**Background**

We sell handling components from a catalogue to builders of small assembly machines and test rigs. They need a small pneumatic gripper with two jaws that move in parallel, to pick up light components from outside or inside. They buy one or two at a time, bolt on their own fingers and expect a replacement to fit the same holes. We plan 2,000 a year.

**Goals**

- Stroke of 6 mm per jaw, both jaws centring the part.
- Closing grip of 55 N per jaw at 6 bar, with fingers reaching 40 mm beyond the housing. Opening grip of at least 40 N.
- Steel workpieces up to 0.55 kg, held by friction.
- One stroke within 0.05 s, with fingers up to 80 g each.
- No free play at the jaws. One jaw withstands a static pull of 150 N away from the base.
- The host can tell "open", "part held" and "closed on nothing", using 4 mm round inductive switches that the customer adds.
- Works cost near €120, for a catalogue price under €350.

**Constraints**

- At most 60 mm along the jaw travel, 30 mm thick and 60 mm high in any jaw position, without fingers, fittings and switches. At most 250 g.
- Filtered, dried air at 2 to 8 bar from a 5/2 valve.
- Base mounting: two M4 screws 32 mm apart, on 6 mm centring sleeves that enter 2.5 mm. Side mounting: two M3 screws 32 mm apart, 23 mm above the base.
- Air through M5 fittings with 8 mm gaskets, or through the host plate. The plate's holes lie 5.8 mm (close) and 11.8 mm (open) from centre, 4 mm off the mounting line, with 3 × 1 O-rings.
- Each finger is held by one M4 screw.
- Dry indoor use; IP30 is enough.

**Design reasoning**

## What the grip asks of the guide

The hard case is a 40 mm finger. Its tip stands 79 mm above the base. With the guide's middle at 31.6 mm, the lever is 47.4 mm. The rating is 55 N, but a freshly greased drive may give about 70 N, so I size for 70 × 47.4 = 3.3 N·m per jaw.

The workpiece weighs 5.4 N. At a friction of 0.1, two fingers hold 2 × 55 × 0.1 = 11 N, twice the weight.

## Two jaws in a short housing

Bars placed end to end need 12 mm between them for the two strokes. Even a 60 mm housing leaves each bar only (60 − 12)/2 = 24 mm of guide. Side by side in one channel, each bar is 34 mm long in a 40 mm housing and comes flush with its end at full travel. Each jaw's tab reaches over the other bar, so the fingers stay on the centre line. The two jaws are one part turned half round, which saves a second set of programs and fixtures.

| Choice | Option | Result |
|---|---|---|
| Drive | Two pistons, racks and pinion | Two 12 mm bores with 2 mm walls fill the 30 mm thickness; stacked they fit, but still double bores and seals |
| Drive | **One piston, wedge hook** | One 20 mm bore in 26 mm; loses force to friction |
| Guide | Plain slides | About 23 N per jaw lost to friction |
| Guide | **Crossed rollers** | Little friction, can be preloaded; needs hard, ground grooves |

The plain slide fails on force. The finger's moment gives 55 × 47.4 / 22.7 = 115 N at each end of a 34 mm bar. At a friction of 0.1 that costs 23 N, so the hook must deliver 78 N. With a 20 mm piston at 6 bar and a friction of 0.08 in the hook, it has 94 × 0.92 / 1.08 = 80 N before seal drag.

## From air to grip

A hook at about 60% efficiency needs 2 × 55 / 0.6 = 183 N. At 6 bar that is a 19.7 mm piston, so the bore is 20 mm and gives 188 N. Air on the rod side gives 84% of this, so opening should reach 0.84 × 55 = 46 N per jaw if the hook loses the same share. A return spring would take force from one direction, so the piston is double-acting.

The slots stand at 45°, so 6 mm of piston gives 6 mm of jaw. A slot at 30° to the rod would grip harder but needs 10.4 mm of piston travel. Cylinder and jaw would each grow 4.4 mm, taking the height from 51.1 to about 60 mm.

A cross pin in the rod's head carries a lug at each end, with flats. At 8 bar each lug presses its slot with 126 / cos 45° = 178 N. On a flat of 2.2 × 2.5 mm that is 32 MPa on average; the endurance test must show how long grease carries it. The rod's head is 3.95 mm thick and runs in the 3.99 mm gap between the jaws, which stops the two lugs from twisting it.

## Rollers without an adjusting screw

Each jaw has two rows of ten 2 mm rollers, 5.8 mm apart, in 90° grooves cut straight into jaw and housing. Separate 3 mm rails in 4 mm aluminium walls would make the housing 18 + 2 × 7 = 32 mm thick. So the housing is case-hardened steel, with 4 mm walls.

I estimate 100 N on the most loaded roller. Over 1.18 mm of real contact that is about 1,800 MPa, against the usual static limit of 4,000 MPa for hardened line contacts.

Four upright 4 mm needles stand between the bars and press both jaws outwards into their grooves. The gap is ground to 3.990 mm within 0.003, and a needle grade 0.004 mm larger is picked. This replaces a gib and its screws. The price is that jaws, housing and needles stay together as a matched set.

The tab's weakest section is its root, where it joins the bar over only 7.85 × 6 mm. Bending there is 70 × 39.9 / 47 = 59 MPa.

## Air ways and stops

The piston stops metal on metal at both ends, so its speed must be limited inside. Each of the four air ways ends in a 0.8 mm orifice; about 0.7 mm is the least for a 0.05 s stroke. The M5 ports share one narrow end. Two M3 ports in the base serve hose-free mounting and are delivered plugged.

The bore widens to 21 mm near the joint. The opening air enters there, so the piston seal never crosses a hole.

## Reading three states with two switches

A bracket on the other narrow end clamps two 4 mm switches under screw heads on the jaws. The front one makes in the last 0.4 mm of opening. The rear one sees steel while a part is held, and loses it in the last 0.9 mm of closing, when a thin aluminium neck comes over it. Both off means closed on nothing. Switch leads run down past the base, away from the hoses.

## Pieces and how they are made

At 2,000 a year the main parts come from bar, without casting or forging tools. The cages and end holders, 8,000 of each, repay a mould and a die.

| Piece | Material | Process |
|---|---|---|
| Cylinder body | aluminium 7075-T6 | milled, bored, hard anodised |
| Guide housing, jaws | steel 16MnCr5 | milled, case-hardened, ground |
| Piston | aluminium 6061-T6 | turned |
| Piston rod | stainless steel 420 | turned, milled, hardened, ground |
| Hook pin | steel 100Cr6 | turned, milled, hardened, ground |
| Roller cages | PA6 | injection moulded |
| End holders | stainless steel 304 | stamped |
| Target sleeve | aluminium 7075-T6 | turned, anodised |
| Target collar, spacer | steel 11SMnPb30 | turned, blackened |
| Sensor bracket | PA6-GF30 | injection moulded |
| Label | PET film | die-cut |

Grinding asks for straight, open grooves, so the channel runs right through the housing. The cylinder body weighs about 37 g; in steel it would weigh about 103 g and take the gripper past 250 g.

Rollers, needles, seals, screws, plugs and dowel are bought.

## Assembly and service

1. Fit the rod seal and spigot O-ring to the housing, and stand the needles in their pockets.
2. Press the pin into the rod, hang both jaws on its lugs and lower the group into the channel.
3. Push in the four filled cages from the port end, then screw on end holders and targets.
4. Screw the piston to the rod, slide the cylinder over it and tighten four M3 screws from below.
5. Add bracket and label.

Removing those four screws exposes the piston seal without disturbing the guide. To grease the hook, end holders, cages and jaws must come out, so the service instructions show how, with the matched set kept together.

## Check against the brief

- **Stroke:** met as a nominal 6 mm per jaw between the piston's stops; play in the slot takes 0.04 mm of it. One pin moves both jaws through mirrored slots, so they centre the part, but only within the free play below.
- **Closing grip, 55 N:** to be tested. I estimate 70 N on fresh grease, but 32 N with a dry hook, so greasing is part of service. Dry, the fingers hold 2 × 32 × 0.1 = 6.4 N, only a fifth more than the workpiece weighs, so an endurance test must set a greasing interval that keeps the grip at 55 N.
- **Opening grip, 40 N:** to be tested; 46 N expected.
- **Workpiece:** to be tested together with the grip; 55 N gives a factor of 2 at friction 0.1, and 40 N from inside gives 1.5.
- **Stroke time:** to be tested with the check valves fitted; estimated at 0.03 to 0.04 s without them. Heavier fingers need throttles at the valve.
- **Free play:** missed along the travel, where each slot leaves its lug 0.03 / sin 45° = 0.04 mm; air pressure holds the lug against one flank. The rod adds 8 − 7.96 = 0.04 mm in its guide, and more when it tilts. That makes at least 0.08 mm, which closer fits would only shrink, so I measure the play and ask the buyer whether it is acceptable. If it isn't, a spring must take up the play at hook and rod; its place, its force and what it costs in grip have to be worked out, and the model below has none. Sideways and in tilt to be tested; the needles' 0.004 mm oversize preloads the guide.
- **Pull, 150 N:** met at the rollers; the housing wall, which also carries it, has yet to be worked out (see below). Ten rollers share it, at 150 / (10 × 0.71) = 21 N each. The tab pulls up to 16.9 mm from their middle, which adds 150 × 16.9 × 11 / (605 × 0.71) = 65 N at the end roller (605 mm² sums their squared distances). Its sideways offset adds 150 × 8.6 / (5.8 × 10 × 0.71) = 31 N, and preload under 100 N even in rigid walls. That is below 220 N; the static limit is about 490 N.
- **Switching:** to be tested with the customer's switches. A part gripped in the last 0.9 mm of closing reads as nothing, and one gripped from inside in the last 0.4 mm of opening reads as open, so the catalogue asks for fingers that meet the part earlier.
- **Size:** met, 51.5 × 26 × 51.1 mm against 60 × 30 × 60 mm. The length is taken closed, over the screw heads at both ends.
- **Mass:** met, about 203 g of the 250 g allowed.
- **Air, 2 to 8 bar:** strength met, with under 10 MPa in the cylinder wall at 8 bar, against a fatigue strength of some 150 MPa, or about half that under hard anodising. Smooth running at 2 bar is to be tested.
- **Mounting, air and finger interfaces:** sizes met: M4 threads and M3 holes 32 mm apart, the holes 19 + 4 = 23 mm up; sleeve seats 6 mm wide and 2.5 mm deep; plate ports 5.8 and 11.8 mm out, 4 mm off the line; 8 mm lands at the M5 ports; 4.1 mm finger holes. The land for the opening port's O-ring is only 0.7 mm wide between the M3 mouth and a screw's counterbore, so the host-plate joint is to be tested for leaks.
- **IP30:** to be tested with a 2.5 mm probe at the channel ends. They have no wipers, so dust can enter, which this class allows.
- **Cost:** not costed, so neither €120 nor the €350 price is shown; all pieces, grinding and matching have to be priced at 2,000 a year. One jaw design, one piston, bought graded needles and no gib serve it.

Three points stay open. Grip is lost when the air fails, and the workpiece can drop. So our instructions demand a piloted check valve in each of the host's air lines, close to the gripper, to hold the pressure; it adds cost for the buyer and needs a hand vent, and its holding time has to be tested. At 8 bar the catalogue limits the fingers' reach to about 28 mm, which keeps the same guide moment; the buyer has yet to be asked about this. Where the back pockets cross the grooves, the housing wall is down to 2.0 mm. Its stress and its spreading, which eases the preload, have to be worked out; if either is too high, the pockets must become shallower.

Release waits for the costing, the wall's sums, the tests above, the check valves' holding test, the greasing interval and the buyer's answers on play and reach.

design.py (build123d, millimetres) builds the pieces and their assembly, and ends with product, the parts list, where each made piece names the folder of its shop programs. Its other words: bodies: what moves as one, the first standing still; joins: how the copies of a body hold; joints: a tree, each at 0 in the pose drawn; stops: copies that meet at the end of a range; loops: pins that close a linkage; couples: gears, screws, belts and cables; order: each copy with the way it comes from, and how far; show: about six seconds of the product at work; stands: false if it is held, hung or bolted down; mounted: what a wall, door or bench holds; along: threaded on before the wire is fixed; part_of: the larger machine; yearly: how many are made in a year; spec: the ratings, loads, sizes and flows of such a product; drives: what moves each axis; tools: tool points with their payload.

FILE: design.py
"""Pneumatic two-jaw parallel gripper, size 40: wedge-hook drive, crossed-roller guide, 6 mm a jaw."""
import math

from build123d import *


# ---------------------------------------------------------------- outline
WIDTH, DEPTH = 40, 26
CORNER = 1.5  # chamfer of the upright edges
EDGE = 0.2  # broken edges
MOUTH = 0.3  # chamfer at the mouth of a hole
MOUNT_PITCH = 32  # base threads and cross holes
STROKE = 6  # of the piston and of each jaw; all stands at mid-stroke
SLOT_ANGLE = 45
DRILL_POINT = 118
PITCH = {2.5: 0.45, 3: 0.5, 4: 0.7, 5: 0.8}  # ISO metric coarse
CORE = {2.5: 2.05, 3: 2.5, 4: 3.3, 5: 4.2}  # tap drills

# ---------------------------------------------------------------- cylinder body, from its base
BODY_H = 19
BORE, BORE_FLOOR = 20, 4  # H7
REGISTER_D, STEP_Z = 21, 14.5  # H7 for the spigot; the piston's seal passes the air holes in it untouched, and meets the bore on a cone
BORE_LEAD, LEAD_ANGLE = 0.6, 30  # the mouth is wider than the spigot's O-ring
SEAT_D, SEAT_DEPTH = 6, 2.5  # H7 for the centring sleeves of the host
SEAT_DRILL, SEAT_FLOOR = 5.8, 3  # drilled on past the reamer
BASE_M, BASE_THREAD, BASE_DRILL = 4, 9, 10.5  # M4 mounting threads
TIE_X, TIE_Y = 10.4, 9.2  # housing screws
TIE_M, TIE_L, TIE_HOLE, TIE_CBORE, TIE_SINK = 3, 20, 3.2, SEAT_DRILL, 3.2
PORT_M, PORT_Y, PORT_THREAD, PORT_DRILL = 5, -7, 4.5, 5.7  # M5 air ports for push-in fittings
GASKET_D = 8  # an M5 fitting's face seal, which has a flat land all round each port
CLOSE_Z, OPEN_Z = 5, BODY_H - EDGE - GASKET_D / 2  # the lower port closes the jaws; the upper one opens them, and keeps its land off the joint
ORIFICE_D = 0.8  # each of the four air ways ends in one, which throttles the stroke
PASSAGE_D, PASSAGE_Y, PASSAGE_DEPTH = 1.5, -6.1, 10  # off the port's centre, to pass the housing screw
PASSAGE_ZS = (CLOSE_Z, 15.7)  # the upper one opens into the register
DIRECT_M, DIRECT_Y, DIRECT_THREAD = 3, 4, 2.65  # M3 ports for hose-free mounting, each with a land for the host's 3 x 1 O-ring
DIRECT_CLOSE_X, DIRECT_OPEN_X, DIRECT_DRILL, RISER_TOP = -5.8, -11.8, 3.4, 13.8
SCALLOP_D, SCALLOP_W, SCALLOP_REACH, SCALLOP_Z = 8.5, 1, 13, 15.4  # joins the riser's orifice to the register
PLUG_L, PLUG_SINK = 2, 0.1
DOWEL_D, DOWEL_L, DOWEL_X, DOWEL_Y = 3, 8, 12, 5.3
DOWEL_LEAD, DOWEL_SEAT, DOWEL_IN, DOWEL_DRILL = 0.5, 2.98, 4.8, 5.8
BRACKET_Z, BRACKET_M, BRACKET_THREAD, BRACKET_DRILL = 14.7, 3, 6, 7  # depths

# ---------------------------------------------------------------- guide housing, from the joint face
HOUSING_H, TOP_CHAMFER, TOP_BREAK = 20, 2, 0.3
CHANNEL_W, FLOOR = 18, 7
ROOT_R = 0.5  # inside corners of the channel and of the jaw's slot, against quench cracks
ROW_MID, ROW_PITCH = 12.6, 5.8  # the two raceways in each wall
CROSS_D, CROSS_Z = 3.2, 4  # side mounting, for M3 screws
CROSS_CBORE, CROSS_SINK = 5.8, 3  # for their heads, in the back
FLUTES, FLUTE_W, FLUTE_PITCH = 4, 7, 9.5  # shallow pockets in the back, which leave ribs between them
FLUTE_Z, FLUTE_DEPTH, FLUTE_R = 9.2, 1, 1.8
SIDE_M, SIDE_PITCH, SIDE_Z, SIDE_THREAD, SIDE_DRILL = 3, 10, 4.4, 6, 7  # depths
LABEL_L, LABEL_W, LABEL_T, LABEL_Z = 24, 9, 0.3, 12.5
RECESS_PLAY, RECESS_DEPTH = 0.6, 0.4
SPIGOT_D, SPIGOT_H, STOP_D, STOP_H = REGISTER_D - 0.05, 3, 15, 0.5
ORING_CORD, ORING_GLAND = 1, 0.75  # both static rings are squeezed 25%
ORING_BORE, ORING_GROOVE = 19, 1.5  # the spigot's ring; its groove begins where the register's lead-in ends
GUIDE_D = 8  # H7, guides the rod
QUAD, QUAD_GLAND, QUAD_GROOVE = 1.78, 1.55, 2.2  # four-lobed rings and their grooves
QUAD_LOBE, QUAD_HOLLOW, QUAD_WAIST = 0.4, 0.6, 0.2
ROD_SEAL_Z = -1.2
TIE_THREAD, TIE_DRILL = 5, 5.8
DOWEL_HOLE, DOWEL_HOLE_DEPTH = 3.1, 3.8

# ---------------------------------------------------------------- guide
ROLLER_D, ROLLER_L, ROLLER_EDGE = 2, 1.8, 0.15  # crossed rollers
ROLLERS, ROLLER_PITCH = 10, 2.75  # in a row; with 40 mm fingers the most loaded carries about 90 N closing and 100 N opening
CAGE_GAP = 0.8  # between wall and jaw
CAGE_L, CAGE_W, CAGE_T, CAGE_R = 28.2, 4.8, 0.6, 0.5
CAGE_RIB = 1.8  # a square spine that runs in the raceway and keeps the cage from buckling
WINDOW_L, WINDOW_W, NEST_D = 1.9, 2.6, 2.1  # a roller snaps through its window into a tilted nest
JAW_FLARE, JAW_FLARE_L = 0.2, 1  # lead-in at both ends of the jaw's raceways
UPRIGHT_D, UPRIGHT_L, UPRIGHT_EDGE = 4, 13.8, 0.2  # DIN 5402-3 needles between the jaws, graded 0 to -0.010 in steps of 0.002
UPRIGHT_X, UPRIGHT_PITCH, UPRIGHT_FLOAT = 6.5, 4.3, 0.2  # float: under the jaws' lips
POCKET_D, TRACK_W = 4.15, 2.5  # each stands in its own pocket of the floor; a slot takes the thin webs out
# Jaws and housing are a matched set. The jaws' inner faces are ground last, to the gauged housing, until the gap between them is
# MATCH under the needles' nominal size, within 0.003. The needles' grade that is 0.004 over the gap then gives the preload.
MATCH = 0.01

# ---------------------------------------------------------------- jaw, from the joint face
JAW_L = WIDTH - STROKE  # flush with the housing at both ends of the stroke
JAW_LIFT = 0.3  # above the channel's floor
JAW_TOP, LIP_T = 20.1, 0.9
LIP_IN, LIP_OUT = 0.15, 8.75  # the lips roof the rollers
TAB_T, TAB_W, TAB_H = 6, 16, 12
TAB_LIFT, TAB_CHAMFER, TAB_FILLET = 0.5, 0.4, 0.5
TAB_HOLE = 4.1  # for the finger's M4 screw
SLOT_W, SLOT_DEPTH, SLOT_RISE = 3.25, 3.4, 4  # rise: from the lug at mid-stroke to the centre of the slot's end
END_M, END_Y, END_THREAD, END_DRILL = 2.5, 4.4, 5.8, 6.8  # holder screws

# ---------------------------------------------------------------- holders and targets
HOLDER_T, HOLDER_IN, HOLDER_OUT = 1, 0.35, 8.55
HOLDER_LOW, HOLDER_HIGH, HOLDER_R, HOLDER_HOLE = 7.45, 19.15, 0.5, 2.6
NOSE = 0.9  # reaches into the wall's raceway
END_SCREW_L, TARGET_SCREW_L = 6, 12
# A 4 mm switch sees steel at 0.8, stainless steel at 0.55 and aluminium at 0.3; both are set 0.25 under the screws' heads.
# The front one makes on its head in the last 0.4 of opening. The rear one is held by collar and head while a part is gripped,
# and breaks in the last 0.9 of closing, where the aluminium neck comes over it, 0.75 away: both off is closed on nothing.
SPACER_D, SPACER_T = 4.8, 1.2  # also the sleeve's flange
NECK_D, NECK_L, SLEEVE_BORE = 3.5, 3, 2.6
COLLAR_D, COLLAR_L = 4.5, 2.3

# ---------------------------------------------------------------- piston, rod and hook pin
PISTON_D, PISTON_RIM = 19.9, 4.5
PISTON_H = BODY_H - SPIGOT_H - STOP_H - BORE_FLOOR - STROKE
PISTON_ROOT, PISTON_RING = 17, 15.6  # the groove and the bore of the ring that is sold for a 20 mm cylinder
BOSS_D = 10  # lower stop, which lets the air under the rim
SOCKET_DEPTH = 1.2  # pilots the rod
CENTRE_RING = 4  # bore of the O-ring under the rod's end, which seals the screw's hole
PISTON_M, PISTON_SCREW_L, PISTON_HOLE, PISTON_SINK = 3, 10, 3.2, 0.1
ROD_D, ROD_L, ROD_LEAD = 7.96, 23.6, 0.5
ROD_THREAD, ROD_DRILL = 6.8, 7.8
HEAD_D, HEAD_H, HEAD_T, FLAT_L = 8.4, 5.6, 3.95, 11.9  # the ground flats run between the jaws and take the lugs' couple
FLAT_W, FLAT_EASE = 6, 10  # beyond this width they fall away at that angle, so that no edge meets the needles' track
EYE_D, EYE_DOWN = 4, 3.3
PIN_D, PIN_L = 4.015, 10.4  # pressed into the eye
LUG_D, LUG_AF, LUG_L, LUG_LEAD = 3.9, 3.22, 3.3, 1  # the lead-in runs out inside the flats, and clears the step where the slot's ground flanks end

# ---------------------------------------------------------------- sensor bracket
BRACKET_T, BRACKET_W, BRACKET_H, BRACKET_R, DRAFT = 7, 14, 7.6, 0.6, 0.5
SENSOR_D, SENSOR_X, SENSOR_PITCH, SLIT = 4, 3.3, 8.2, 0.8  # for two 4 mm inductive switches
BRACKET_HOLE, BRACKET_SCREW_L = 3.2, 12
PIP_D, PIP_L, PIP_Y, PIP_HOLE, PIP_HOLE_DEPTH = 1.8, 1, 5.2, 2, 1.4  # keeps the bores upright

# ---------------------------------------------------------------- screw heads: diameter, height, key
CAP_HEAD = {2.5: (4.5, 2.5, 2), 3: (5.5, 3, 2.5)}  # ISO 4762
ISO10642_HEAD, DIN7991_HEAD, SUNK_KEY, PLUG_KEY, KEY_DEPTH = 6.72, 6, 2, 1.5, 1.3  # M3

# ---------------------------------------------------------------- what follows from these
LEAD_SLOPE = math.tan(math.radians(LEAD_ANGLE))
ORING_ROOT, CENTRE_RECESS = REGISTER_D - 2 * ORING_GLAND, CENTRE_RING + 2 * ORING_CORD
STRETCHED_QUAD = QUAD * math.sqrt((PISTON_RING + QUAD) / (PISTON_ROOT + QUAD))  # the piston seal's section in its groove
ROWS = (ROW_MID - ROW_PITCH / 2, ROW_MID + ROW_PITCH / 2)
ROW_Y = (CHANNEL_W - CAGE_GAP) / 2
VEE = ROLLER_D / math.sqrt(2)  # from a row's centre to the root of either raceway
JAW_IN, JAW_OUT, JAW_LOW = (UPRIGHT_D - MATCH) / 2, CHANNEL_W / 2 - CAGE_GAP, FLOOR + JAW_LIFT
BAR_END, LIP_Z, OVERHANG_Z = JAW_L / 2 - HOLDER_T, JAW_TOP - LIP_T, JAW_TOP + TAB_LIFT
TAB_X, TAB_TOP = (JAW_L - TAB_T) / 2, JAW_TOP + TAB_H
TAB_HOLE_Z = JAW_TOP + TAB_H / 2
PISTON_Z = BORE_FLOOR + STROKE / 2
PISTON_SEAL_Z = PISTON_H - PISTON_RIM / 2
ROD_Z = PISTON_Z + PISTON_H - SOCKET_DEPTH
EYE_Z = ROD_L - EYE_DOWN
HOOK_Z = ROD_Z + EYE_Z - BODY_H
SLOT_RUN = 1 / math.tan(math.radians(SLOT_ANGLE))
SLOT_END = (SLOT_RISE * SLOT_RUN, HOOK_Z + SLOT_RISE)
SLOT_START = ((JAW_LOW - SLOT_W - HOOK_Z) * SLOT_RUN, JAW_LOW - SLOT_W)
TIES = [(sx * TIE_X, sy * TIE_Y) for sx, sy in ((-1, -1), (1, -1), (1, 1), (-1, 1))]
MOUNTS = (-MOUNT_PITCH / 2, MOUNT_PITCH / 2)
SIDES = (-SIDE_PITCH / 2, SIDE_PITCH / 2)
DIRECTS = [(DIRECT_CLOSE_X, DIRECT_Y), (DIRECT_OPEN_X, DIRECT_Y)]
RISER = Vector(DIRECT_OPEN_X, DIRECT_Y)
SCALLOP_AT = RISER.normalized() * (SCALLOP_REACH - SCALLOP_D / 2)
BREAK_IN = WIDTH / 2 - math.sqrt((BORE / 2) ** 2 - (abs(PASSAGE_Y) + ORIFICE_D) ** 2)  # from the port side, until an orifice is clear in the bore
ORIFICES = [*[((PASSAGE_DEPTH - WIDTH / 2, PASSAGE_Y, z), (1, 0, 0), BREAK_IN - PASSAGE_DEPTH) for z in PASSAGE_ZS],  # start, direction, length
            ((*DIRECTS[0], DIRECT_DRILL), (0, 0, 1), BORE_FLOOR + MOUTH - DIRECT_DRILL),
            ((*DIRECTS[1], RISER_TOP), (0, 0, 1), SCALLOP_Z + MOUTH - RISER_TOP)]
ROLLER_XS = [(i - (ROLLERS - 1) / 2) * ROLLER_PITCH for i in range(ROLLERS)]
ROLLER_TILTS = [-45 * (-1) ** i for i in range(ROLLERS)]  # the end rollers take the closing grip: up under the tab, down at the far end
FLUTE_XS = [(i - (FLUTES - 1) / 2) * FLUTE_PITCH for i in range(FLUTES)]
UPRIGHT_XS = [side * (UPRIGHT_X + i * UPRIGHT_PITCH) for side in (-1, 1) for i in range(2)]
UPRIGHT_Z = LIP_Z - UPRIGHT_FLOAT - UPRIGHT_L / 2
POCKET_DEPTH = FLOOR - UPRIGHT_Z + UPRIGHT_L / 2
ON_BASE = (Align.CENTER, Align.CENTER, Align.MIN)
UNDER = (Align.CENTER, Align.CENTER, Align.MAX)


def point_length(d):
    return d / 2 / math.tan(math.radians(DRILL_POINT / 2))


def turned(profile):
    """A solid of revolution about Z, from (radius, height) corners."""
    with BuildPart() as part:
        with BuildSketch(Plane.XZ) as section:
            Polygon(*profile, align=None)
        revolve(section.sketch, Axis.Z)
    return part.part


def drilled(d, depth, mouth=MOUTH):
    """A drilled hole with a chamfered mouth, going down from z = 0."""
    r = d / 2
    return turned([(0, 0), (r + mouth, 0), (r, -mouth), (r, -depth), (0, -depth - point_length(d))])


def tapped(m, thread, drill, flat=False):
    """A blind thread with its core hole and chamfered mouth, going down from z = 0."""
    r, core = m / 2, CORE[m] / 2
    tip = drill + (0 if flat else point_length(CORE[m]))
    return turned([(0, 0), (r + MOUTH, 0), (r, -MOUTH), (r, -thread), (core, -thread), (core, -drill), (0, -tip)])


def through(d, length, mouth=EDGE):
    """A through hole with both mouths chamfered, going down from z = 0."""
    r = d / 2
    return turned([(0, 0), (r + mouth, 0), (r, -mouth), (r, mouth - length), (r + mouth, -length), (0, -length)])


def sink(hole, places, normal):
    """Cuts a hole at each place of a face that looks along normal."""
    with Locations(*[Plane(place, z_dir=normal) for place in places]):
        add(hole, mode=Mode.SUBTRACT)


def make_cylinder_body():
    r, step, floor = REGISTER_D / 2, STEP_Z - BODY_H, BORE_FLOOR - BODY_H
    bore = turned([(0, 0), (r + BORE_LEAD * LEAD_SLOPE, 0), (r, -BORE_LEAD), (r, step + (r - BORE / 2) / LEAD_SLOPE),
                   (BORE / 2, step), (BORE / 2, floor), (0, floor)])
    seat = turned([(0, 0), (SEAT_D / 2 + MOUTH, 0), (SEAT_D / 2, -MOUTH), (SEAT_D / 2, -SEAT_DEPTH),
                   (SEAT_DRILL / 2, -SEAT_DEPTH), (SEAT_DRILL / 2, -SEAT_FLOOR), (0, -SEAT_FLOOR)])
    base_thread = tapped(BASE_M, BASE_THREAD, BASE_DRILL)
    port = tapped(PORT_M, PORT_THREAD, PORT_DRILL, flat=True)
    passage = drilled(PASSAGE_D, PASSAGE_DEPTH)
    close_port = tapped(DIRECT_M, DIRECT_THREAD, DIRECT_DRILL, flat=True)
    open_port = tapped(DIRECT_M, DIRECT_THREAD, RISER_TOP)
    dowel_hole = drilled(DOWEL_SEAT, DOWEL_DRILL)
    bracket_thread = tapped(BRACKET_M, BRACKET_THREAD, BRACKET_DRILL)
    pip_hole = drilled(PIP_HOLE, PIP_HOLE_DEPTH)
    with BuildPart() as body:
        with BuildSketch() as outline:
            Rectangle(WIDTH, DEPTH)
            chamfer(outline.vertices(), CORNER)
        extrude(amount=BODY_H)
        chamfer(body.edges().filter_by(Plane.XY), EDGE)
        # Blind bore with the spigot's register, and the dowel that clocks the housing
        sink(bore, [(0, 0, BODY_H)], (0, 0, 1))
        sink(dowel_hole, [(DOWEL_X, DOWEL_Y, BODY_H)], (0, 0, 1))
        # Base: mounting threads in their seats, and the housing screws
        sink(seat, [(x, 0, 0) for x in MOUNTS], (0, 0, -1))
        sink(base_thread, [(x, 0, 0) for x in MOUNTS], (0, 0, -1))
        with Locations(*[Plane((x, y, 0), z_dir=(0, 0, -1)) for x, y in TIES]):
            CounterBoreHole(TIE_HOLE / 2, TIE_CBORE / 2, TIE_SINK, BODY_H)
        # Hose ports and their passages toward the bore
        sink(port, [(-WIDTH / 2, PORT_Y, z) for z in (CLOSE_Z, OPEN_Z)], (-1, 0, 0))
        sink(passage, [(-WIDTH / 2, PASSAGE_Y, z) for z in PASSAGE_ZS], (-1, 0, 0))
        # Direct ports: one through the bore's floor, one by a riser and a scallop
        sink(close_port, [(*DIRECTS[0], 0)], (0, 0, -1))
        sink(open_port, [(*DIRECTS[1], 0)], (0, 0, -1))
        with Locations((SCALLOP_AT.X, SCALLOP_AT.Y, SCALLOP_Z)):
            Cylinder(SCALLOP_D / 2, SCALLOP_W, align=ON_BASE, mode=Mode.SUBTRACT)
        # An orifice at the inner end of each air way
        for start, way, length in ORIFICES:
            with Locations(Plane(start, z_dir=way)):
                Cylinder(ORIFICE_D / 2, length, align=ON_BASE, mode=Mode.SUBTRACT)
        # The sensor bracket's seat
        sink(bracket_thread, [(WIDTH / 2, 0, BRACKET_Z)], (1, 0, 0))
        sink(pip_hole, [(WIDTH / 2, PIP_Y, BRACKET_Z)], (1, 0, 0))
    return body.part


def raceways(sides):
    """The square that a row of crossed rollers runs in, for each row on these sides."""
    with Locations(*[(side * ROW_Y, z) for side in sides for z in ROWS]):
        Rectangle(ROLLER_D, ROLLER_D, rotation=45, mode=Mode.SUBTRACT)


def flare(wider, length):
    """The lead-in of a raceway, going down from z = 0."""
    with BuildPart() as mouth:
        for side, z in ((ROLLER_D + 2 * wider, 0), (ROLLER_D, -length)):
            with BuildSketch(Plane.XY.offset(z)):
                Rectangle(side, side, rotation=45)
        loft()
    return mouth.part


def flute():
    """A pocket of the back, open toward the top, going down from z = 0."""
    with BuildPart() as pocket:
        with BuildSketch():
            RectangleRounded(FLUTE_W, HOUSING_H, FLUTE_R, align=(Align.CENTER, Align.MIN))
        extrude(amount=-FLUTE_DEPTH)
        fillet(pocket.edges().group_by(Axis.Z)[0], ROOT_R)
    return pocket.part


def make_guide_housing():
    r, low, groove = SPIGOT_D / 2, -SPIGOT_H - STOP_H, -BORE_LEAD - ORING_GROOVE
    spigot = turned([(0, 0), (r, 0), (r, -BORE_LEAD), (ORING_ROOT / 2, -BORE_LEAD), (ORING_ROOT / 2, groove), (r, groove),
                     (r, MOUTH - SPIGOT_H), (r - MOUTH, -SPIGOT_H), (STOP_D / 2, -SPIGOT_H), (STOP_D / 2, low), (0, low)])
    pocket = turned([(0, 0), (POCKET_D / 2 + MOUTH, 0), (POCKET_D / 2, -MOUTH), (POCKET_D / 2, -POCKET_DEPTH), (0, -POCKET_DEPTH)])
    mouth, back_pocket = flare(MOUTH, MOUTH / LEAD_SLOPE), flute()
    guide = through(GUIDE_D, FLOOR - low, MOUTH)
    cross_hole = through(CROSS_D, DEPTH)
    side_thread = tapped(SIDE_M, SIDE_THREAD, SIDE_DRILL)
    tie_thread = tapped(TIE_M, TIE_THREAD, TIE_DRILL, flat=True)
    dowel_hole = drilled(DOWEL_HOLE, DOWEL_HOLE_DEPTH)
    with BuildPart() as housing:
        with BuildSketch() as outline:
            Rectangle(WIDTH, DEPTH)
            chamfer(outline.vertices(), CORNER)
        extrude(amount=HOUSING_H)
        chamfer(housing.edges().group_by(Axis.Z)[0], EDGE)
        chamfer(housing.edges().group_by(Axis.Z)[-1], TOP_BREAK)
        # The section: chamfered shoulders, the channel and its four raceways
        with BuildSketch(Plane.YZ) as section:
            Rectangle(DEPTH, HOUSING_H, align=(Align.CENTER, Align.MIN))
            chamfer(section.vertices().group_by(Axis.Y)[-1], TOP_CHAMFER)
            with Locations((0, FLOOR)):
                Rectangle(CHANNEL_W, HOUSING_H, align=(Align.CENTER, Align.MIN), mode=Mode.SUBTRACT)
            fillet(section.vertices().group_by(Axis.Y)[1], ROOT_R)
            chamfer(section.vertices().group_by(Axis.Y)[-1].sort_by(Axis.X)[1:3], TOP_BREAK)
            raceways((-1, 1))
        extrude(amount=WIDTH / 2, both=True, mode=Mode.INTERSECT)
        # The rows go in at the ports' end
        sink(mouth, [(-WIDTH / 2, side * ROW_Y, z) for side in (-1, 1) for z in ROWS], (-1, 0, 0))
        # Pockets of the upright rollers
        sink(pocket, [(x, 0, FLOOR) for x in UPRIGHT_XS], (0, 0, 1))
        with BuildSketch(Plane.XY.offset(FLOOR)):
            Rectangle(2 * max(UPRIGHT_XS), TRACK_W)
        extrude(amount=-POCKET_DEPTH, mode=Mode.SUBTRACT)
        # The spigot closes the cylinder; the rod's guide and seal groove run through it
        add(spigot)
        sink(guide, [(0, 0, FLOOR)], (0, 0, 1))
        with Locations((0, 0, ROD_SEAL_Z)):
            Cylinder(ROD_D / 2 + QUAD_GLAND, QUAD_GROOVE, mode=Mode.SUBTRACT)
        sink(tie_thread, [(x, y, 0) for x, y in TIES], (0, 0, -1))
        sink(dowel_hole, [(DOWEL_X, DOWEL_Y, 0)], (0, 0, -1))
        # Long side: cross holes, two threads and the label's recess
        sink(cross_hole, [(x, -DEPTH / 2, CROSS_Z) for x in MOUNTS], (0, -1, 0))
        sink(side_thread, [(x, -DEPTH / 2, SIDE_Z) for x in SIDES], (0, -1, 0))
        with BuildSketch(Plane.XZ.offset(DEPTH / 2)):
            with Locations((0, LABEL_Z)):
                SlotOverall(LABEL_L + RECESS_PLAY, LABEL_W + RECESS_PLAY)
        extrude(amount=-RECESS_DEPTH, mode=Mode.SUBTRACT)
        # Back: counterbores, and the pockets between the ribs
        with BuildSketch(Plane.XZ.offset(-DEPTH / 2)):
            with Locations(*[(x, CROSS_Z) for x in MOUNTS]):
                Circle(CROSS_CBORE / 2)
        extrude(amount=CROSS_SINK, mode=Mode.SUBTRACT)
        with Locations(*[Plane((x, DEPTH / 2, FLUTE_Z), x_dir=(-1, 0, 0), z_dir=(0, 1, 0)) for x in FLUTE_XS]):
            add(back_pocket, mode=Mode.SUBTRACT)
    return housing.part


def hook_slot():
    """The slanted slot, open below so that the jaw hangs on its lug."""
    with BuildPart() as slot:
        with BuildSketch(Plane.XZ.offset(JAW_IN)):
            SlotCenterPoint((Vector(SLOT_START) + Vector(SLOT_END)) / 2, SLOT_END, SLOT_W)
        extrude(amount=SLOT_DEPTH)
        fillet(slot.edges().group_by(Axis.Y)[0], ROOT_R)
    return slot.part


def make_jaw():
    """The bar lies on the -y side, and its tab at the +x end reaches over the other jaw's bar."""
    slot, mouth = hook_slot(), flare(JAW_FLARE, JAW_FLARE_L)
    finger_hole = through(TAB_HOLE, TAB_T, EDGE / 2)
    end_thread = tapped(END_M, END_THREAD, END_DRILL)
    with BuildPart() as jaw:
        Box(WIDTH, DEPTH, JAW_TOP, align=ON_BASE)
        with BuildSketch(Plane.XY.offset(JAW_TOP)) as tab:
            with Locations((TAB_X, 0)):
                Rectangle(TAB_T, TAB_W)
            chamfer(tab.vertices(), TAB_CHAMFER)
        extrude(amount=TAB_H)
        chamfer(jaw.edges().group_by(Axis.Z)[-1], TAB_CHAMFER)
        shoulder = jaw.faces().filter_by(Plane.XY).sort_by(Axis.Z)[1]
        fillet(shoulder.inner_wires()[0].edges(), TAB_FILLET)
        # The section: bar with its lead-in for the needles, lips, overhang and the two raceways
        with BuildSketch(Plane.YZ):
            Polygon((-JAW_OUT, JAW_LOW), (-JAW_IN - MOUTH, JAW_LOW), (-JAW_IN, JAW_LOW + MOUTH), (-JAW_IN, LIP_Z), (-LIP_IN, LIP_Z),
                    (-LIP_IN, OVERHANG_Z), (TAB_W / 2, OVERHANG_Z), (TAB_W / 2, TAB_TOP), (-LIP_OUT, TAB_TOP), (-LIP_OUT, LIP_Z),
                    (-JAW_OUT, LIP_Z), align=None)
            raceways((-1,))
        extrude(amount=JAW_L / 2, both=True, mode=Mode.INTERSECT)
        # The holders lie flush under the lip, which clocks them
        with Locations(*[(end * (BAR_END + HOLDER_T / 2), 0, LIP_Z) for end in (-1, 1)]):
            Box(HOLDER_T, DEPTH, LIP_Z, align=UNDER, mode=Mode.SUBTRACT)
        add(slot, mode=Mode.SUBTRACT)
        sink(finger_hole, [(JAW_L / 2, 0, TAB_HOLE_Z)], (1, 0, 0))
        for end in (-1, 1):
            sink(end_thread, [(end * BAR_END, -END_Y, ROW_MID)], (end, 0, 0))
            sink(mouth, [(end * BAR_END, -ROW_Y, z) for z in ROWS], (end, 0, 0))
    return jaw.part


def make_piston():
    r, rim, root = PISTON_D / 2, PISTON_H - PISTON_RIM, PISTON_ROOT / 2
    low, high = PISTON_SEAL_Z - QUAD_GROOVE / 2, PISTON_SEAL_Z + QUAD_GROOVE / 2
    socket, cone = PISTON_H - SOCKET_DEPTH, ISO10642_HEAD / 2 + PISTON_SINK
    with BuildPart() as piston:
        with BuildSketch(Plane.XZ):
            Polygon((cone, 0), (BOSS_D / 2, 0), (BOSS_D / 2 + rim, rim), (r - MOUTH, rim), (r, rim + MOUTH), (r, low), (root, low), (root, high),
                    (r, high), (r, PISTON_H - MOUTH), (r - MOUTH, PISTON_H), (GUIDE_D / 2 + MOUTH, PISTON_H), (GUIDE_D / 2, PISTON_H - MOUTH),
                    (GUIDE_D / 2, socket), (CENTRE_RECESS / 2, socket), (CENTRE_RECESS / 2, socket - ORING_GLAND),
                    (PISTON_HOLE / 2, socket - ORING_GLAND), (PISTON_HOLE / 2, cone - PISTON_HOLE / 2), align=None)
        revolve(axis=Axis.Z)
    return piston.part


def flats_outline(stock=0):
    """Anticlockwise round the two flats and their eased edges, with so much stock on the flats."""
    slope, end = math.tan(math.radians(FLAT_EASE)), HEAD_D / 2 + EDGE
    x, y, edge = FLAT_W / 2 - stock / slope, HEAD_T / 2 + stock, HEAD_T / 2 - (end - FLAT_W / 2) * slope
    half = [(end, edge), (x, y), (-x, y), (-end, edge)]
    return half + [(-u, -v) for u, v in half]


def make_piston_rod():
    r, neck, lead = ROD_D / 2, ROD_L - HEAD_H, ROD_LEAD * LEAD_SLOPE
    thread = tapped(PISTON_M, ROD_THREAD, ROD_DRILL)
    eye = through(EYE_D, HEAD_T)
    with BuildPart() as rod:
        with BuildSketch(Plane.XZ):
            Polygon((0, 0), (r - lead, 0), (r, ROD_LEAD), (r, neck), (HEAD_D / 2, neck), (HEAD_D / 2, ROD_L - EDGE),
                    (HEAD_D / 2 - EDGE, ROD_L), (0, ROD_L), align=None)
        revolve(axis=Axis.Z)
        # Two flats let the head stand between the jaws
        with BuildSketch(Plane.XY.offset(ROD_L)):
            Circle(HEAD_D)
            Polygon(*flats_outline(), align=None, mode=Mode.SUBTRACT)
        extrude(amount=-FLAT_L, mode=Mode.SUBTRACT)
        sink(eye, [(0, HEAD_T / 2, EYE_Z)], (0, 1, 0))
        sink(thread, [(0, 0, 0)], (0, 0, -1))
    return rod.part


def make_hook_pin():
    """A lug at each end; the flats of one stand square to those of the other."""
    end, seat, r = PIN_L / 2, PIN_L / 2 - LUG_L, LUG_D / 2
    half = [(0, end), (r - LUG_LEAD, end), (r, end - LUG_LEAD), (r, seat + EDGE), (PIN_D / 2, seat - EDGE)]
    with BuildPart() as pin:
        with BuildSketch(Plane.XZ):
            Polygon(*half, *[(x, -z) for x, z in reversed(half)], align=None)
        revolve(axis=Axis.Z)
        off = (LUG_AF + PIN_D) / 2
        with Locations((off, 0, end), (-off, 0, end)):
            Box(PIN_D, PIN_D, LUG_L, align=UNDER, mode=Mode.SUBTRACT)
        with Locations((0, off, -end), (0, -off, -end)):
            Box(PIN_D, PIN_D, LUG_L, align=ON_BASE, mode=Mode.SUBTRACT)
    return pin.part


def holder_outline():
    """Anticlockwise about the screw; the noses on the -x side keep the rollers in the wall's raceways."""
    inner, outer = END_Y - HOLDER_IN, END_Y - HOLDER_OUT
    low, high = HOLDER_LOW - ROW_MID, HOLDER_HIGH - ROW_MID
    noses = [p for z in (ROW_PITCH / 2, -ROW_PITCH / 2) for p in ((outer, z + NOSE), (outer - NOSE, z), (outer, z - NOSE))]
    return [(outer, low), (inner, low), (inner, high), (outer, high), *noses]


def make_end_holder():
    with BuildPart() as holder:
        with BuildSketch() as blank:
            Polygon(*holder_outline(), align=None)
            fillet(blank.vertices(), HOLDER_R)
            Circle(HOLDER_HOLE / 2, mode=Mode.SUBTRACT)
        extrude(amount=HOLDER_T)
    return holder.part


def make_roller_cage():
    """A strip with a square spine. The webs between its windows are hollowed to each roller's tilt, and hold it there."""
    with BuildPart() as nest:
        Cylinder(NEST_D / 2, ROLLER_D)
        Box(2 * NEST_D, NEST_D / 2, ROLLER_D, mode=Mode.INTERSECT)
    with BuildPart() as cage:
        with BuildSketch(Plane.XZ):
            RectangleRounded(CAGE_L, CAGE_W, CAGE_R)
        extrude(amount=CAGE_T / 2, both=True)
        with BuildSketch(Plane.YZ):
            Rectangle(CAGE_RIB, CAGE_RIB, rotation=45)
        extrude(amount=CAGE_L / 2, both=True)
        with GridLocations(ROLLER_PITCH, 0, ROLLERS, 1):
            Box(WINDOW_L, CAGE_W, WINDOW_W, mode=Mode.SUBTRACT)
        with Locations(*[Pos(x, 0, 0) * Rot(tilt, 0, 0) for x, tilt in zip(ROLLER_XS, ROLLER_TILTS)]):
            add(nest.part, mode=Mode.SUBTRACT)
    return cage.part


def make_target_sleeve():
    with BuildPart() as sleeve:
        Cylinder(SPACER_D / 2, SPACER_T, align=ON_BASE)
        Cylinder(NECK_D / 2, SPACER_T + NECK_L, align=ON_BASE)
        Hole(SLEEVE_BORE / 2)
    return sleeve.part


def make_target_collar():
    with BuildPart() as collar:
        Cylinder(COLLAR_D / 2, COLLAR_L, align=ON_BASE)
        chamfer(collar.edges().filter_by(GeomType.CIRCLE), EDGE)
        Hole(SLEEVE_BORE / 2)
    return collar.part


def make_target_spacer():
    with BuildPart() as spacer:
        Cylinder(SPACER_D / 2, SPACER_T, align=ON_BASE)
        Hole(SLEEVE_BORE / 2)
    return spacer.part


def sensor_clamp():
    """Two bores and the slit between them, as a sketch about the bracket's origin."""
    with BuildSketch() as clamp:
        with Locations((SENSOR_X, 0)):
            Rectangle(SLIT, SENSOR_PITCH)
            with GridLocations(0, SENSOR_PITCH, 1, 2):
                Circle(SENSOR_D / 2)
    return clamp.sketch


def bracket_screw_hole():
    """The countersunk hole of the clamping screw, going down from z = 0."""
    head, r = DIN7991_HEAD / 2, BRACKET_HOLE / 2
    return turned([(0, 0), (head, 0), (head, -EDGE), (r, r - head - EDGE), (r, -BRACKET_T), (0, -BRACKET_T)])


def bracket_block():
    """The outside, drafted both ways from the parting at the screw's axis."""
    with BuildPart() as block:
        with BuildSketch():
            Rectangle(BRACKET_T, BRACKET_W, align=(Align.MIN, Align.CENTER))
            fillet(vertices(), BRACKET_R)
        extrude(amount=BRACKET_H / 2, both=True, taper=DRAFT)
        ends = block.edges().group_by(Axis.Z)
        fillet(ends[0] + ends[-1], BRACKET_R - EDGE)
    return block.part


def make_sensor_bracket():
    block, clamp, screw_hole = bracket_block(), sensor_clamp(), bracket_screw_hole()
    with BuildPart() as bracket:
        add(block)
        with BuildSketch(Plane.YZ.offset(EDGE)):
            with Locations((PIP_Y, 0)):
                Circle(PIP_D / 2)
        extrude(amount=-PIP_L - EDGE)
        chamfer(bracket.edges().sort_by(Axis.X)[0], MOUTH)
        extrude(clamp, amount=BRACKET_H / 2, both=True, taper=-DRAFT, mode=Mode.SUBTRACT)
        sink(screw_hole, [(BRACKET_T, 0, 0)], (1, 0, 0))
    return bracket.part


def make_label():
    with BuildPart() as label:
        with BuildSketch():
            SlotOverall(LABEL_L, LABEL_W)
        extrude(amount=LABEL_T)
    return label.part


# ---------------------------------------------------------------- bought parts
def socket_screw(profile, top, key, depth):
    blank = turned(profile)
    with BuildPart() as screw:
        add(blank)
        with BuildSketch(Plane.XY.offset(top)):
            RegularPolygon(key / 2, 6, major_radius=False)
        extrude(amount=-depth, mode=Mode.SUBTRACT)
    return screw.part


def screw_tip(m, length):
    return [(m / 2, MOUTH - length), (m / 2 - MOUTH, -length), (0, -length)]


def make_cap_screw(m, length):
    d, h, key = CAP_HEAD[m]
    return socket_screw([(0, h), (d / 2 - EDGE, h), (d / 2, h - EDGE), (d / 2, 0), (m / 2, 0), *screw_tip(m, length)], h, key, h / 2)


def make_piston_screw():
    r = ISO10642_HEAD / 2
    return socket_screw([(0, 0), (r, 0), (PISTON_M / 2, PISTON_M / 2 - r), *screw_tip(PISTON_M, PISTON_SCREW_L)], 0, SUNK_KEY, KEY_DEPTH)


def make_bracket_screw():
    r = DIN7991_HEAD / 2
    head = [(0, 0), (r - EDGE / 2, 0), (r - EDGE / 2, -1.5 * EDGE), (BRACKET_M / 2, BRACKET_M / 2 - r - EDGE)]
    return socket_screw([*head, *screw_tip(BRACKET_M, BRACKET_SCREW_L)], 0, SUNK_KEY, KEY_DEPTH)


def make_port_plug():
    return socket_screw([(0, 0), (DIRECT_M / 2, 0), *screw_tip(DIRECT_M, PLUG_L)], 0, PLUG_KEY, KEY_DEPTH)


def make_dowel():
    """ISO 8734: the tapered lead lies on z = 0."""
    with BuildPart() as pin:
        with Locations((0, 0, DOWEL_LEAD)):
            Cylinder(DOWEL_D / 2, DOWEL_L - DOWEL_LEAD, align=ON_BASE)
        fillet(pin.edges().sort_by(Axis.Z)[-1], 0.08 * DOWEL_D)
        Cone(DOWEL_D / 2 - DOWEL_LEAD * math.tan(math.radians(15)), DOWEL_D / 2, DOWEL_LEAD, align=ON_BASE)
    return pin.part


def make_roller(d, length, edge):
    with BuildPart() as roller:
        Cylinder(d / 2, length)
        chamfer(roller.edges().filter_by(GeomType.CIRCLE), edge)
    return roller.part


def make_quad_ring(mean_d, section):
    """A four-lobed ring, centred in its gland: what stands into groove and running face is its squeeze."""
    with BuildPart() as ring:
        with BuildSketch(Plane.XZ):
            with Locations((mean_d / 2, 0)):
                RectangleRounded(section, section, QUAD_LOBE)
                with PolarLocations(section / 2 + QUAD_HOLLOW - QUAD_WAIST, 4):
                    Circle(QUAD_HOLLOW, mode=Mode.SUBTRACT)
        revolve(axis=Axis.Z)
    return ring.part


def make_o_ring(mean_d):
    with BuildPart() as ring:
        Torus(mean_d / 2, ORING_CORD / 2)
    return ring.part


# ---------------------------------------------------------------- places
JOINT = Pos(0, 0, BODY_H)
FRONT, REAR = JOINT, JOINT * Rot(0, 0, 180)  # the two jaws, each with its rows and holders
FACING_X = Plane.YZ.location  # a piece's z along +x, its x along +y
HOLDER_X = JAW_L / 2
TARGET_X = HOLDER_X + SPACER_T
ROW_PLACES = [side * Pos(0, -ROW_Y, z) for side in (FRONT, REAR) for z in ROWS]
ROLLER_PLACES = [row * Pos(x, 0, 0) * Rot(tilt, 0, 0) for row in ROW_PLACES for x, tilt in zip(ROLLER_XS, ROLLER_TILTS)]
UPRIGHT_PLACES = [JOINT * Pos(x, 0, UPRIGHT_Z) for x in UPRIGHT_XS]


def at_end(x, y):
    """On the axis of an end screw, looking out of the channel."""
    return JOINT * Pos(x, y, ROW_MID) * Rot(0, math.copysign(90, x), 0)

if __name__ == "__main__":
    jaw, holder, cage = make_jaw(), make_end_holder(), make_roller_cage()
    roller, upright = make_roller(ROLLER_D, ROLLER_L, ROLLER_EDGE), make_roller(UPRIGHT_D, UPRIGHT_L, UPRIGHT_EDGE)
    end_screw, tie_screw = make_cap_screw(END_M, END_SCREW_L), make_cap_screw(TIE_M, TIE_L)
    plug = make_port_plug()
    assembly = Compound(children=[
        Location() * make_cylinder_body(),  # Cylinder body-1
        JOINT * make_guide_housing(),  # Guide housing-1
        FRONT * jaw,  # Jaw-1
        REAR * jaw,  # Jaw-2
        Pos(0, 0, PISTON_Z) * make_piston(),  # Piston-1
        Pos(0, 0, PISTON_Z + PISTON_SEAL_Z) * make_quad_ring((PISTON_ROOT + BORE) / 2, STRETCHED_QUAD),  # Piston seal-1
        Pos(0, 0, ROD_Z - ORING_GLAND / 2) * make_o_ring(CENTRE_RING + ORING_CORD),  # Piston O-ring-1
        Pos(0, 0, PISTON_Z + PISTON_SINK) * Rot(180, 0, 0) * make_piston_screw(),  # Piston screw-1
        Pos(0, 0, ROD_Z) * make_piston_rod(),  # Piston rod-1
        JOINT * Pos(0, 0, HOOK_Z) * Rot(0, SLOT_ANGLE, 0) * Rot(90, 0, 0) * make_hook_pin(),  # Hook pin-1
        JOINT * Pos(0, 0, ROD_SEAL_Z) * make_quad_ring(ROD_D + QUAD_GLAND, QUAD),  # Rod seal-1
        JOINT * Pos(0, 0, -BORE_LEAD - ORING_GROOVE / 2) * make_o_ring(REGISTER_D - ORING_GLAND),  # Spigot O-ring-1
        *[row * cage for row in ROW_PLACES],  # Roller cage
        *[place * roller for place in ROLLER_PLACES],  # Crossed roller
        *[place * upright for place in UPRIGHT_PLACES],  # Upright roller
        *[side * Pos(x, -END_Y, ROW_MID) * FACING_X * holder for side in (FRONT, REAR) for x in (BAR_END, -HOLDER_X)],  # End holder
        at_end(HOLDER_X, -END_Y) * make_target_spacer(),  # Target spacer-1
        *[at_end(x, y) * end_screw for x, y in ((TARGET_X, -END_Y), (-HOLDER_X, -END_Y), (-HOLDER_X, END_Y))],  # Holder screw
        at_end(HOLDER_X, END_Y) * make_target_sleeve(),  # Target sleeve-1
        at_end(TARGET_X + NECK_L, END_Y) * make_target_collar(),  # Target collar-1
        at_end(TARGET_X + NECK_L + COLLAR_L, END_Y) * make_cap_screw(END_M, TARGET_SCREW_L),  # Target screw-1
        Pos(DOWEL_X, DOWEL_Y, BODY_H - DOWEL_IN) * make_dowel(),  # Dowel-1
        *[Pos(x, y, TIE_SINK) * Rot(180, 0, 0) * tie_screw for x, y in TIES],  # Housing screw
        *[Pos(x, y, PLUG_SINK) * Rot(180, 0, 0) * plug for x, y in DIRECTS],  # Port plug
        Pos(WIDTH / 2, 0, BRACKET_Z) * make_sensor_bracket(),  # Sensor bracket-1
        Pos(WIDTH / 2 + BRACKET_T, 0, BRACKET_Z) * Rot(0, 90, 0) * make_bracket_screw(),  # Bracket screw-1
        JOINT * Pos(0, RECESS_DEPTH - DEPTH / 2, LABEL_Z) * Rot(90, 0, 0) * make_label(),  # Label-1
    ])


def copies(name, numbers):
    return [f"{name}-{n}" for n in numbers]


def in_row(row):
    """The numbers of a row's crossed rollers."""
    return range((row - 1) * ROLLERS + 1, row * ROLLERS + 1)


def filled_cage(row):
    """The rollers are snapped into their cage, and the greased row is pushed in through the lead-ins; the last one takes about 30 N."""
    rollers = {"put": copies("Crossed roller", in_row(row)), "from": [0, 1, 0], "travel": 5}
    return [{"group": f"filled cage {row}", "steps": [{"put": [f"Roller cage-{row}"]}, rollers]},
            {"put": [f"@filled cage {row}"], "from": LEFT, "travel": WIDTH}]


def slide(name, at, axis, travel):
    return {"name": name, "type": "slide", "on": "frame", "moves": name, "at": at, "axis": axis, "range": [-travel / 2, travel / 2]}


def spin(name, on, place):
    return {"name": name, "type": "hinge", "on": on, "moves": name, "at": list(place.position), "axis": list(Plane(place).z_dir)}


def rolling(row):
    """The rollers of a row roll between jaw and wall, and carry their cage half as far as the jaw goes."""
    drive, jaw_copy, _ = ROW_JAW[row]
    contact = {"drive": drive, "friction": True, "planet": True}
    return [{"follows": f"cage {row}", "ratio": 0.5, "between": [f"Crossed roller-{in_row(row)[0]}", "Guide housing-1"], **contact},
            *[{"follows": f"roller {n}", "ratio": math.degrees(1 / ROLLER_D), "between": [f"Crossed roller-{n}", jaw_copy], **contact} for n in in_row(row)]]


BAR, MOST_BAR = 6, 8
LEAST_WAY = 0.7  # the clear bore that a stroke of 0.05 s needs
PISTON_AREA = math.pi * BORE ** 2 / 4
GRIP = 55  # N a jaw, as rated for closing at 6 bar
BEST_CLOSING, BEST_OPENING = 70, 58  # N a jaw at 6 bar, with fresh grease on the hook (friction 0.08)
FINGER_Z = BODY_H + HOUSING_H + 40  # the tip of the longest finger
PULL = 150  # N, a jaw's static rating along Z
HOOK = BODY_H + HOOK_Z
UP, DOWN, LEFT, RIGHT = [0, 0, 1], [0, 0, -1], [-1, 0, 0], [1, 0, 0]
ROW_JAW = dict(enumerate(2 * [("front jaw", "Jaw-1", LEFT)] + 2 * [("rear jaw", "Jaw-2", RIGHT)], 1))
UPRIGHTS = (1, 2, 3, 4)

product = {
    "name": "Pneumatic parallel gripper, size 40",
    "yearly": 2000,
    "pieces": {
        "Cylinder body": {"folder": "cylinder_body", "material": "aluminium 7075-T6", "finish": "#6f7054 anodised aluminium"},
        "Guide housing": {"folder": "guide_housing", "material": "case-hardening steel 16MnCr5", "finish": "#2a2e3c blackened steel"},
        "Jaw": {"folder": "jaw", "material": "case-hardening steel 16MnCr5", "finish": "blackened steel"},
        "Piston": {"folder": "piston", "material": "aluminium 6061-T6", "finish": "aluminium"},
        "Piston rod": {"folder": "piston_rod", "material": "stainless steel 420", "finish": "ground steel, greased"},
        "Hook pin": {"folder": "hook_pin", "material": "bearing steel 100Cr6", "finish": "ground steel, greased"},
        "Roller cage": {"folder": "roller_cage", "material": "PA6", "finish": "black plastic"},
        "End holder": {"folder": "end_holder", "material": "stainless steel 304", "finish": "#6c6c68 steel"},
        "Target sleeve": {"folder": "target_sleeve", "material": "aluminium 7075-T6", "finish": "#1c1c20 anodised aluminium"},
        "Target collar": {"folder": "target_collar", "material": "free-cutting steel 11SMnPb30", "finish": "blackened steel"},
        "Target spacer": {"folder": "target_spacer", "material": "free-cutting steel 11SMnPb30", "finish": "blackened steel"},
        "Sensor bracket": {"folder": "sensor_bracket", "material": "PA6-GF30", "finish": "black plastic"},
        "Label": {"folder": "label", "material": "PET", "finish": "#16386e plastic"},
        "Crossed roller": {"bought": "cylindrical roller 2 x 1.8, hardened, graded", "material": "bearing steel 100Cr6", "finish": "ground steel", "grams": 0.04},
        "Upright roller": {"bought": f"needle roller {UPRIGHT_D} x {UPRIGHT_L}, DIN 5402-3, hardened, graded", "material": "bearing steel 100Cr6", "finish": "ground steel", "grams": 1.36},
        "Piston seal": {"bought": f"quad ring seal {PISTON_RING} x {QUAD}, NBR 70", "material": "rubber NBR", "finish": "black rubber", "grams": 0.2},
        "Rod seal": {"bought": "quad ring seal 7.65 x 1.78, NBR 70", "material": "rubber NBR", "finish": "black rubber", "grams": 0.1},
        "Spigot O-ring": {"bought": f"ORING {ORING_BORE}x{ORING_CORD}", "material": "rubber NBR"},
        "Piston O-ring": {"bought": f"ORING {CENTRE_RING}x{ORING_CORD}", "material": "rubber NBR"},
        # All screws are set with medium-strength thread locker.
        "Piston screw": {"bought": f"ISO10642 M{PISTON_M}x{PISTON_SCREW_L}"},
        "Housing screw": {"bought": f"ISO4762 M{TIE_M}x{TIE_L}"},
        "Holder screw": {"bought": f"ISO4762 M{END_M}x{END_SCREW_L}", "material": "stainless steel 304", "finish": "stainless steel"},
        "Target screw": {"bought": f"ISO4762 M{END_M}x{TARGET_SCREW_L}", "material": "stainless steel 304", "finish": "stainless steel"},
        "Bracket screw": {"bought": f"countersunk socket screw DIN 7991 M{BRACKET_M}x{BRACKET_SCREW_L}", "material": "stainless steel 304", "finish": "stainless steel", "grams": 0.7,
                          "threads": [{"male": True, "d": BRACKET_M, "pitch": PITCH[BRACKET_M], "from": [0, 0, -2], "to": [0, 0, -BRACKET_SCREW_L]}]},
        "Port plug": {"bought": f"ISO4026 M{DIRECT_M}x{PLUG_L}"},  # set with thread sealant
        "Dowel": {"bought": f"hardened dowel pin {DOWEL_D} m6 x {DOWEL_L}, steel, ISO 8734", "material": "hardened steel, 60 HRC", "finish": "ground steel", "grams": 0.44},
    },
    "bodies": {
        "frame": ["Cylinder body-1", "Guide housing-1"],
        "piston": ["Piston-1", "Piston seal-1", "Piston O-ring-1", "Piston screw-1", "Piston rod-1", "Hook pin-1"],
        "front jaw": ["Jaw-1", *copies("End holder", (1, 2)), "Target spacer-1", *copies("Holder screw", (1, 2))],
        "rear jaw": ["Jaw-2", *copies("End holder", (3, 4)), "Holder screw-3", "Target sleeve-1", "Target collar-1", "Target screw-1"],
        **{f"cage {row}": [f"Roller cage-{row}"] for row in ROW_JAW},
        **{f"roller {n}": [f"Crossed roller-{n}"] for row in ROW_JAW for n in in_row(row)},
        **{f"upright {n}": [f"Upright roller-{n}"] for n in UPRIGHTS},
    },
    "joins": [["Hook pin-1", "Piston rod-1", "press"], ["Dowel-1", "Cylinder body-1", "press"], ["Label-1", "Guide housing-1", "glue"]],
    # Positive travel closes: the piston rises and both tabs go inward.
    "joints": [
        slide("piston", [0, 0, BODY_H], UP, STROKE),
        slide("front jaw", [0, -END_Y, BODY_H + ROW_MID], LEFT, STROKE),
        slide("rear jaw", [0, END_Y, BODY_H + ROW_MID], RIGHT, STROKE),
        *[slide(f"cage {row}", list(ROW_PLACES[row - 1].position), ROW_JAW[row][2], STROKE / 2) for row in ROW_JAW],
        *[spin(f"roller {n}", f"cage {row}", ROLLER_PLACES[n - 1]) for row in ROW_JAW for n in in_row(row)],
        *[spin(f"upright {n}", "frame", UPRIGHT_PLACES[n - 1]) for n in UPRIGHTS],
    ],
    "loops": [
        {"between": ["front jaw", "piston"], "type": "slot", "at": [0, -JAW_IN - SLOT_DEPTH / 2, HOOK], "axis": [0, 1, 0], "along": [SLOT_RUN, 0, 1]},
        {"between": ["rear jaw", "piston"], "type": "slot", "at": [0, JAW_IN + SLOT_DEPTH / 2, HOOK], "axis": [0, 1, 0], "along": [-SLOT_RUN, 0, 1]},
    ],
    "couples": [
        *[couple for row in ROW_JAW for couple in rolling(row)],
        # The jaws go opposite ways, so the upright rollers between them spin on the spot.
        *[{"follows": f"upright {n}", "drive": "front jaw", "ratio": -math.degrees(2 / UPRIGHT_D), "friction": True,
           "between": [f"Upright roller-{n}", "Jaw-1"]} for n in UPRIGHTS],
    ],
    "stops": [
        {"joint": "piston", "at": -STROKE / 2, "between": ["Piston-1", "Cylinder body-1"]},
        {"joint": "piston", "at": STROKE / 2, "between": ["Piston-1", "Guide housing-1"]},
    ],
    # Supply: filtered, dried air (ISO 8573-1 class 7:4:4), 2 to 8 bar, from a 5/2 valve in the host, throttled there for heavy fingers. The lower port closes, the upper one opens.
    # Rated and peak are the closing thrust at 6 and 8 bar; the rod's side opens with 84% of it.
    # There is no electric rail, board or cable: the bracket is delivered without its two switches.
    "drives": [{"joint": "piston", "by": ["Cylinder body-1", "Piston-1"], "rated": round(PISTON_AREA * BAR / 10),
                "peak": round(PISTON_AREA * MOST_BAR / 10), "speed": 150, "brake": False}],
    "tools": [{"on": "Jaw-1", "at": [TAB_X - TAB_T / 2, 0, BODY_H + TAB_HOLE_Z], "payload_kg": 0.55}],
    # Grease, at assembly and at each service: lithium EP grease with MoS2 on the hook's lugs, both slots and the rod's flats;
    # low-viscosity lithium grease on raceways, rollers, needles and their pockets; seal grease on bore, rod, guide and all rings.
    "order": [
        {"put": ["Guide housing-1"]},
        {"put": ["Rod seal-1"], "from": DOWN, "travel": 8},
        {"put": ["Spigot O-ring-1"], "from": DOWN, "travel": 8},
        {"put": copies("Upright roller", UPRIGHTS), "from": UP, "travel": 18},
        # The press holds the pin by its flats, at the slots' angle to the rod, and stops with the pin centred.
        # One grip across both tabs then carries the group: the crossed slots keep the rod between the jaws.
        {"group": "jaws on the hook", "steps": [
            {"put": ["Piston rod-1"]},
            {"put": ["Hook pin-1"], "from": [0, -1, 0], "travel": 12},
            {"put": ["Jaw-1"], "from": [0, -1, 0], "travel": 20},
            {"put": ["Jaw-2"], "from": [0, 1, 0], "travel": 20}]},
        {"put": ["@jaws on the hook"], "from": UP, "travel": 32},
        *[step for row in ROW_JAW for step in filled_cage(row)],
        {"put": copies("End holder", (1, 4)), "from": RIGHT, "travel": 10},
        {"put": copies("End holder", (2, 3)), "from": LEFT, "travel": 10},
        {"put": copies("Holder screw", (2, 3)), "from": LEFT, "travel": 12},
        {"group": "short target", "steps": [{"put": ["Holder screw-1"]}, {"put": ["Target spacer-1"], "from": LEFT, "travel": 8}]},
        {"put": ["@short target"], "from": RIGHT, "travel": 12},
        {"group": "long target", "steps": [{"put": ["Target screw-1"]}, {"put": ["Target collar-1"], "from": LEFT, "travel": 14},
                                           {"put": ["Target sleeve-1"], "from": LEFT, "travel": 12}]},
        {"put": ["@long target"], "from": RIGHT, "travel": 12},
        {"group": "sealed piston", "steps": [{"put": ["Piston-1"]}, {"put": ["Piston seal-1"], "from": UP, "travel": 8},
                                             {"put": ["Piston O-ring-1"], "from": UP, "travel": 5}]},
        {"put": ["@sealed piston"], "from": DOWN, "travel": 10},
        {"put": ["Piston screw-1"], "from": DOWN, "travel": 14},
        {"group": "cylinder", "steps": [
            {"put": ["Cylinder body-1"]},
            {"put": ["Dowel-1"], "from": UP, "travel": 10},
            {"put": copies("Port plug", (1, 2)), "from": DOWN, "travel": 6}]},
        {"put": ["@cylinder"], "from": DOWN, "travel": 20},
        {"put": copies("Housing screw", (1, 2, 3, 4)), "from": DOWN, "travel": 26},
        {"put": ["Sensor bracket-1"], "from": RIGHT, "travel": 10},
        {"put": ["Bracket screw-1"], "from": RIGHT, "travel": 15},
        {"put": ["Label-1"], "from": [0, -1, 0], "travel": 5},
    ],
    "show": [
        {"move": {"piston": -STROKE / 2}, "seconds": 0.8},
        {"move": {"piston": STROKE / 2}, "seconds": 1.3},
        {"move": {"piston": -STROKE / 2}, "seconds": 1.3},
        {"move": {"piston": STROKE / 2}, "seconds": 0.9},
        {"move": {"piston": -STROKE / 2}, "seconds": 0.9},
        {"move": {"piston": 0}, "seconds": 0.8},
    ],
    "stands": False,
    "mounted": ["Cylinder body-1"],
    "part_of": "pick-and-place unit",
    "spec": {
        "grams": 203,
        "size": [WIDTH + BRACKET_T, DEPTH, 51],
        "ip": 30,
        "mates": [["Cylinder body-1", "M5"], ["Cylinder body-1", "M4"]],
        "work": [{"drive": "piston", "by": "fluid", "out": "front jaw", "travel": STROKE, "newtons": GRIP, "rated": round(PISTON_AREA * BAR / 10)}],
        "loads": [{"in": "Cylinder body-1", "bar": MOST_BAR},
                  {"on": "Jaw-1", "newtons": BEST_CLOSING, "way": RIGHT, "at": [TAB_X - TAB_T / 2, 0, FINGER_Z]},
                  {"on": "Jaw-1", "newtons": BEST_OPENING, "way": LEFT, "at": [TAB_X + TAB_T / 2, 0, FINGER_Z]},
                  {"on": "Jaw-2", "newtons": BEST_CLOSING, "way": LEFT, "at": [TAB_T / 2 - TAB_X, 0, FINGER_Z]},
                  {"on": "Jaw-1", "newtons": PULL, "way": UP, "at": [TAB_X, 0, BODY_H + TAB_HOLE_Z]}],
        "flows": [{"of": "air", "bar": BAR, "in": [1 - WIDTH / 2, PORT_Y, CLOSE_Z], "out": [0, 0, BORE_FLOOR + 1], "bore": LEAST_WAY},
                  {"of": "air", "bar": BAR, "in": [1 - WIDTH / 2, PORT_Y, OPEN_Z], "out": [0, BORE / 2 - 2, OPEN_Z - 1], "bore": LEAST_WAY}],
    },
}
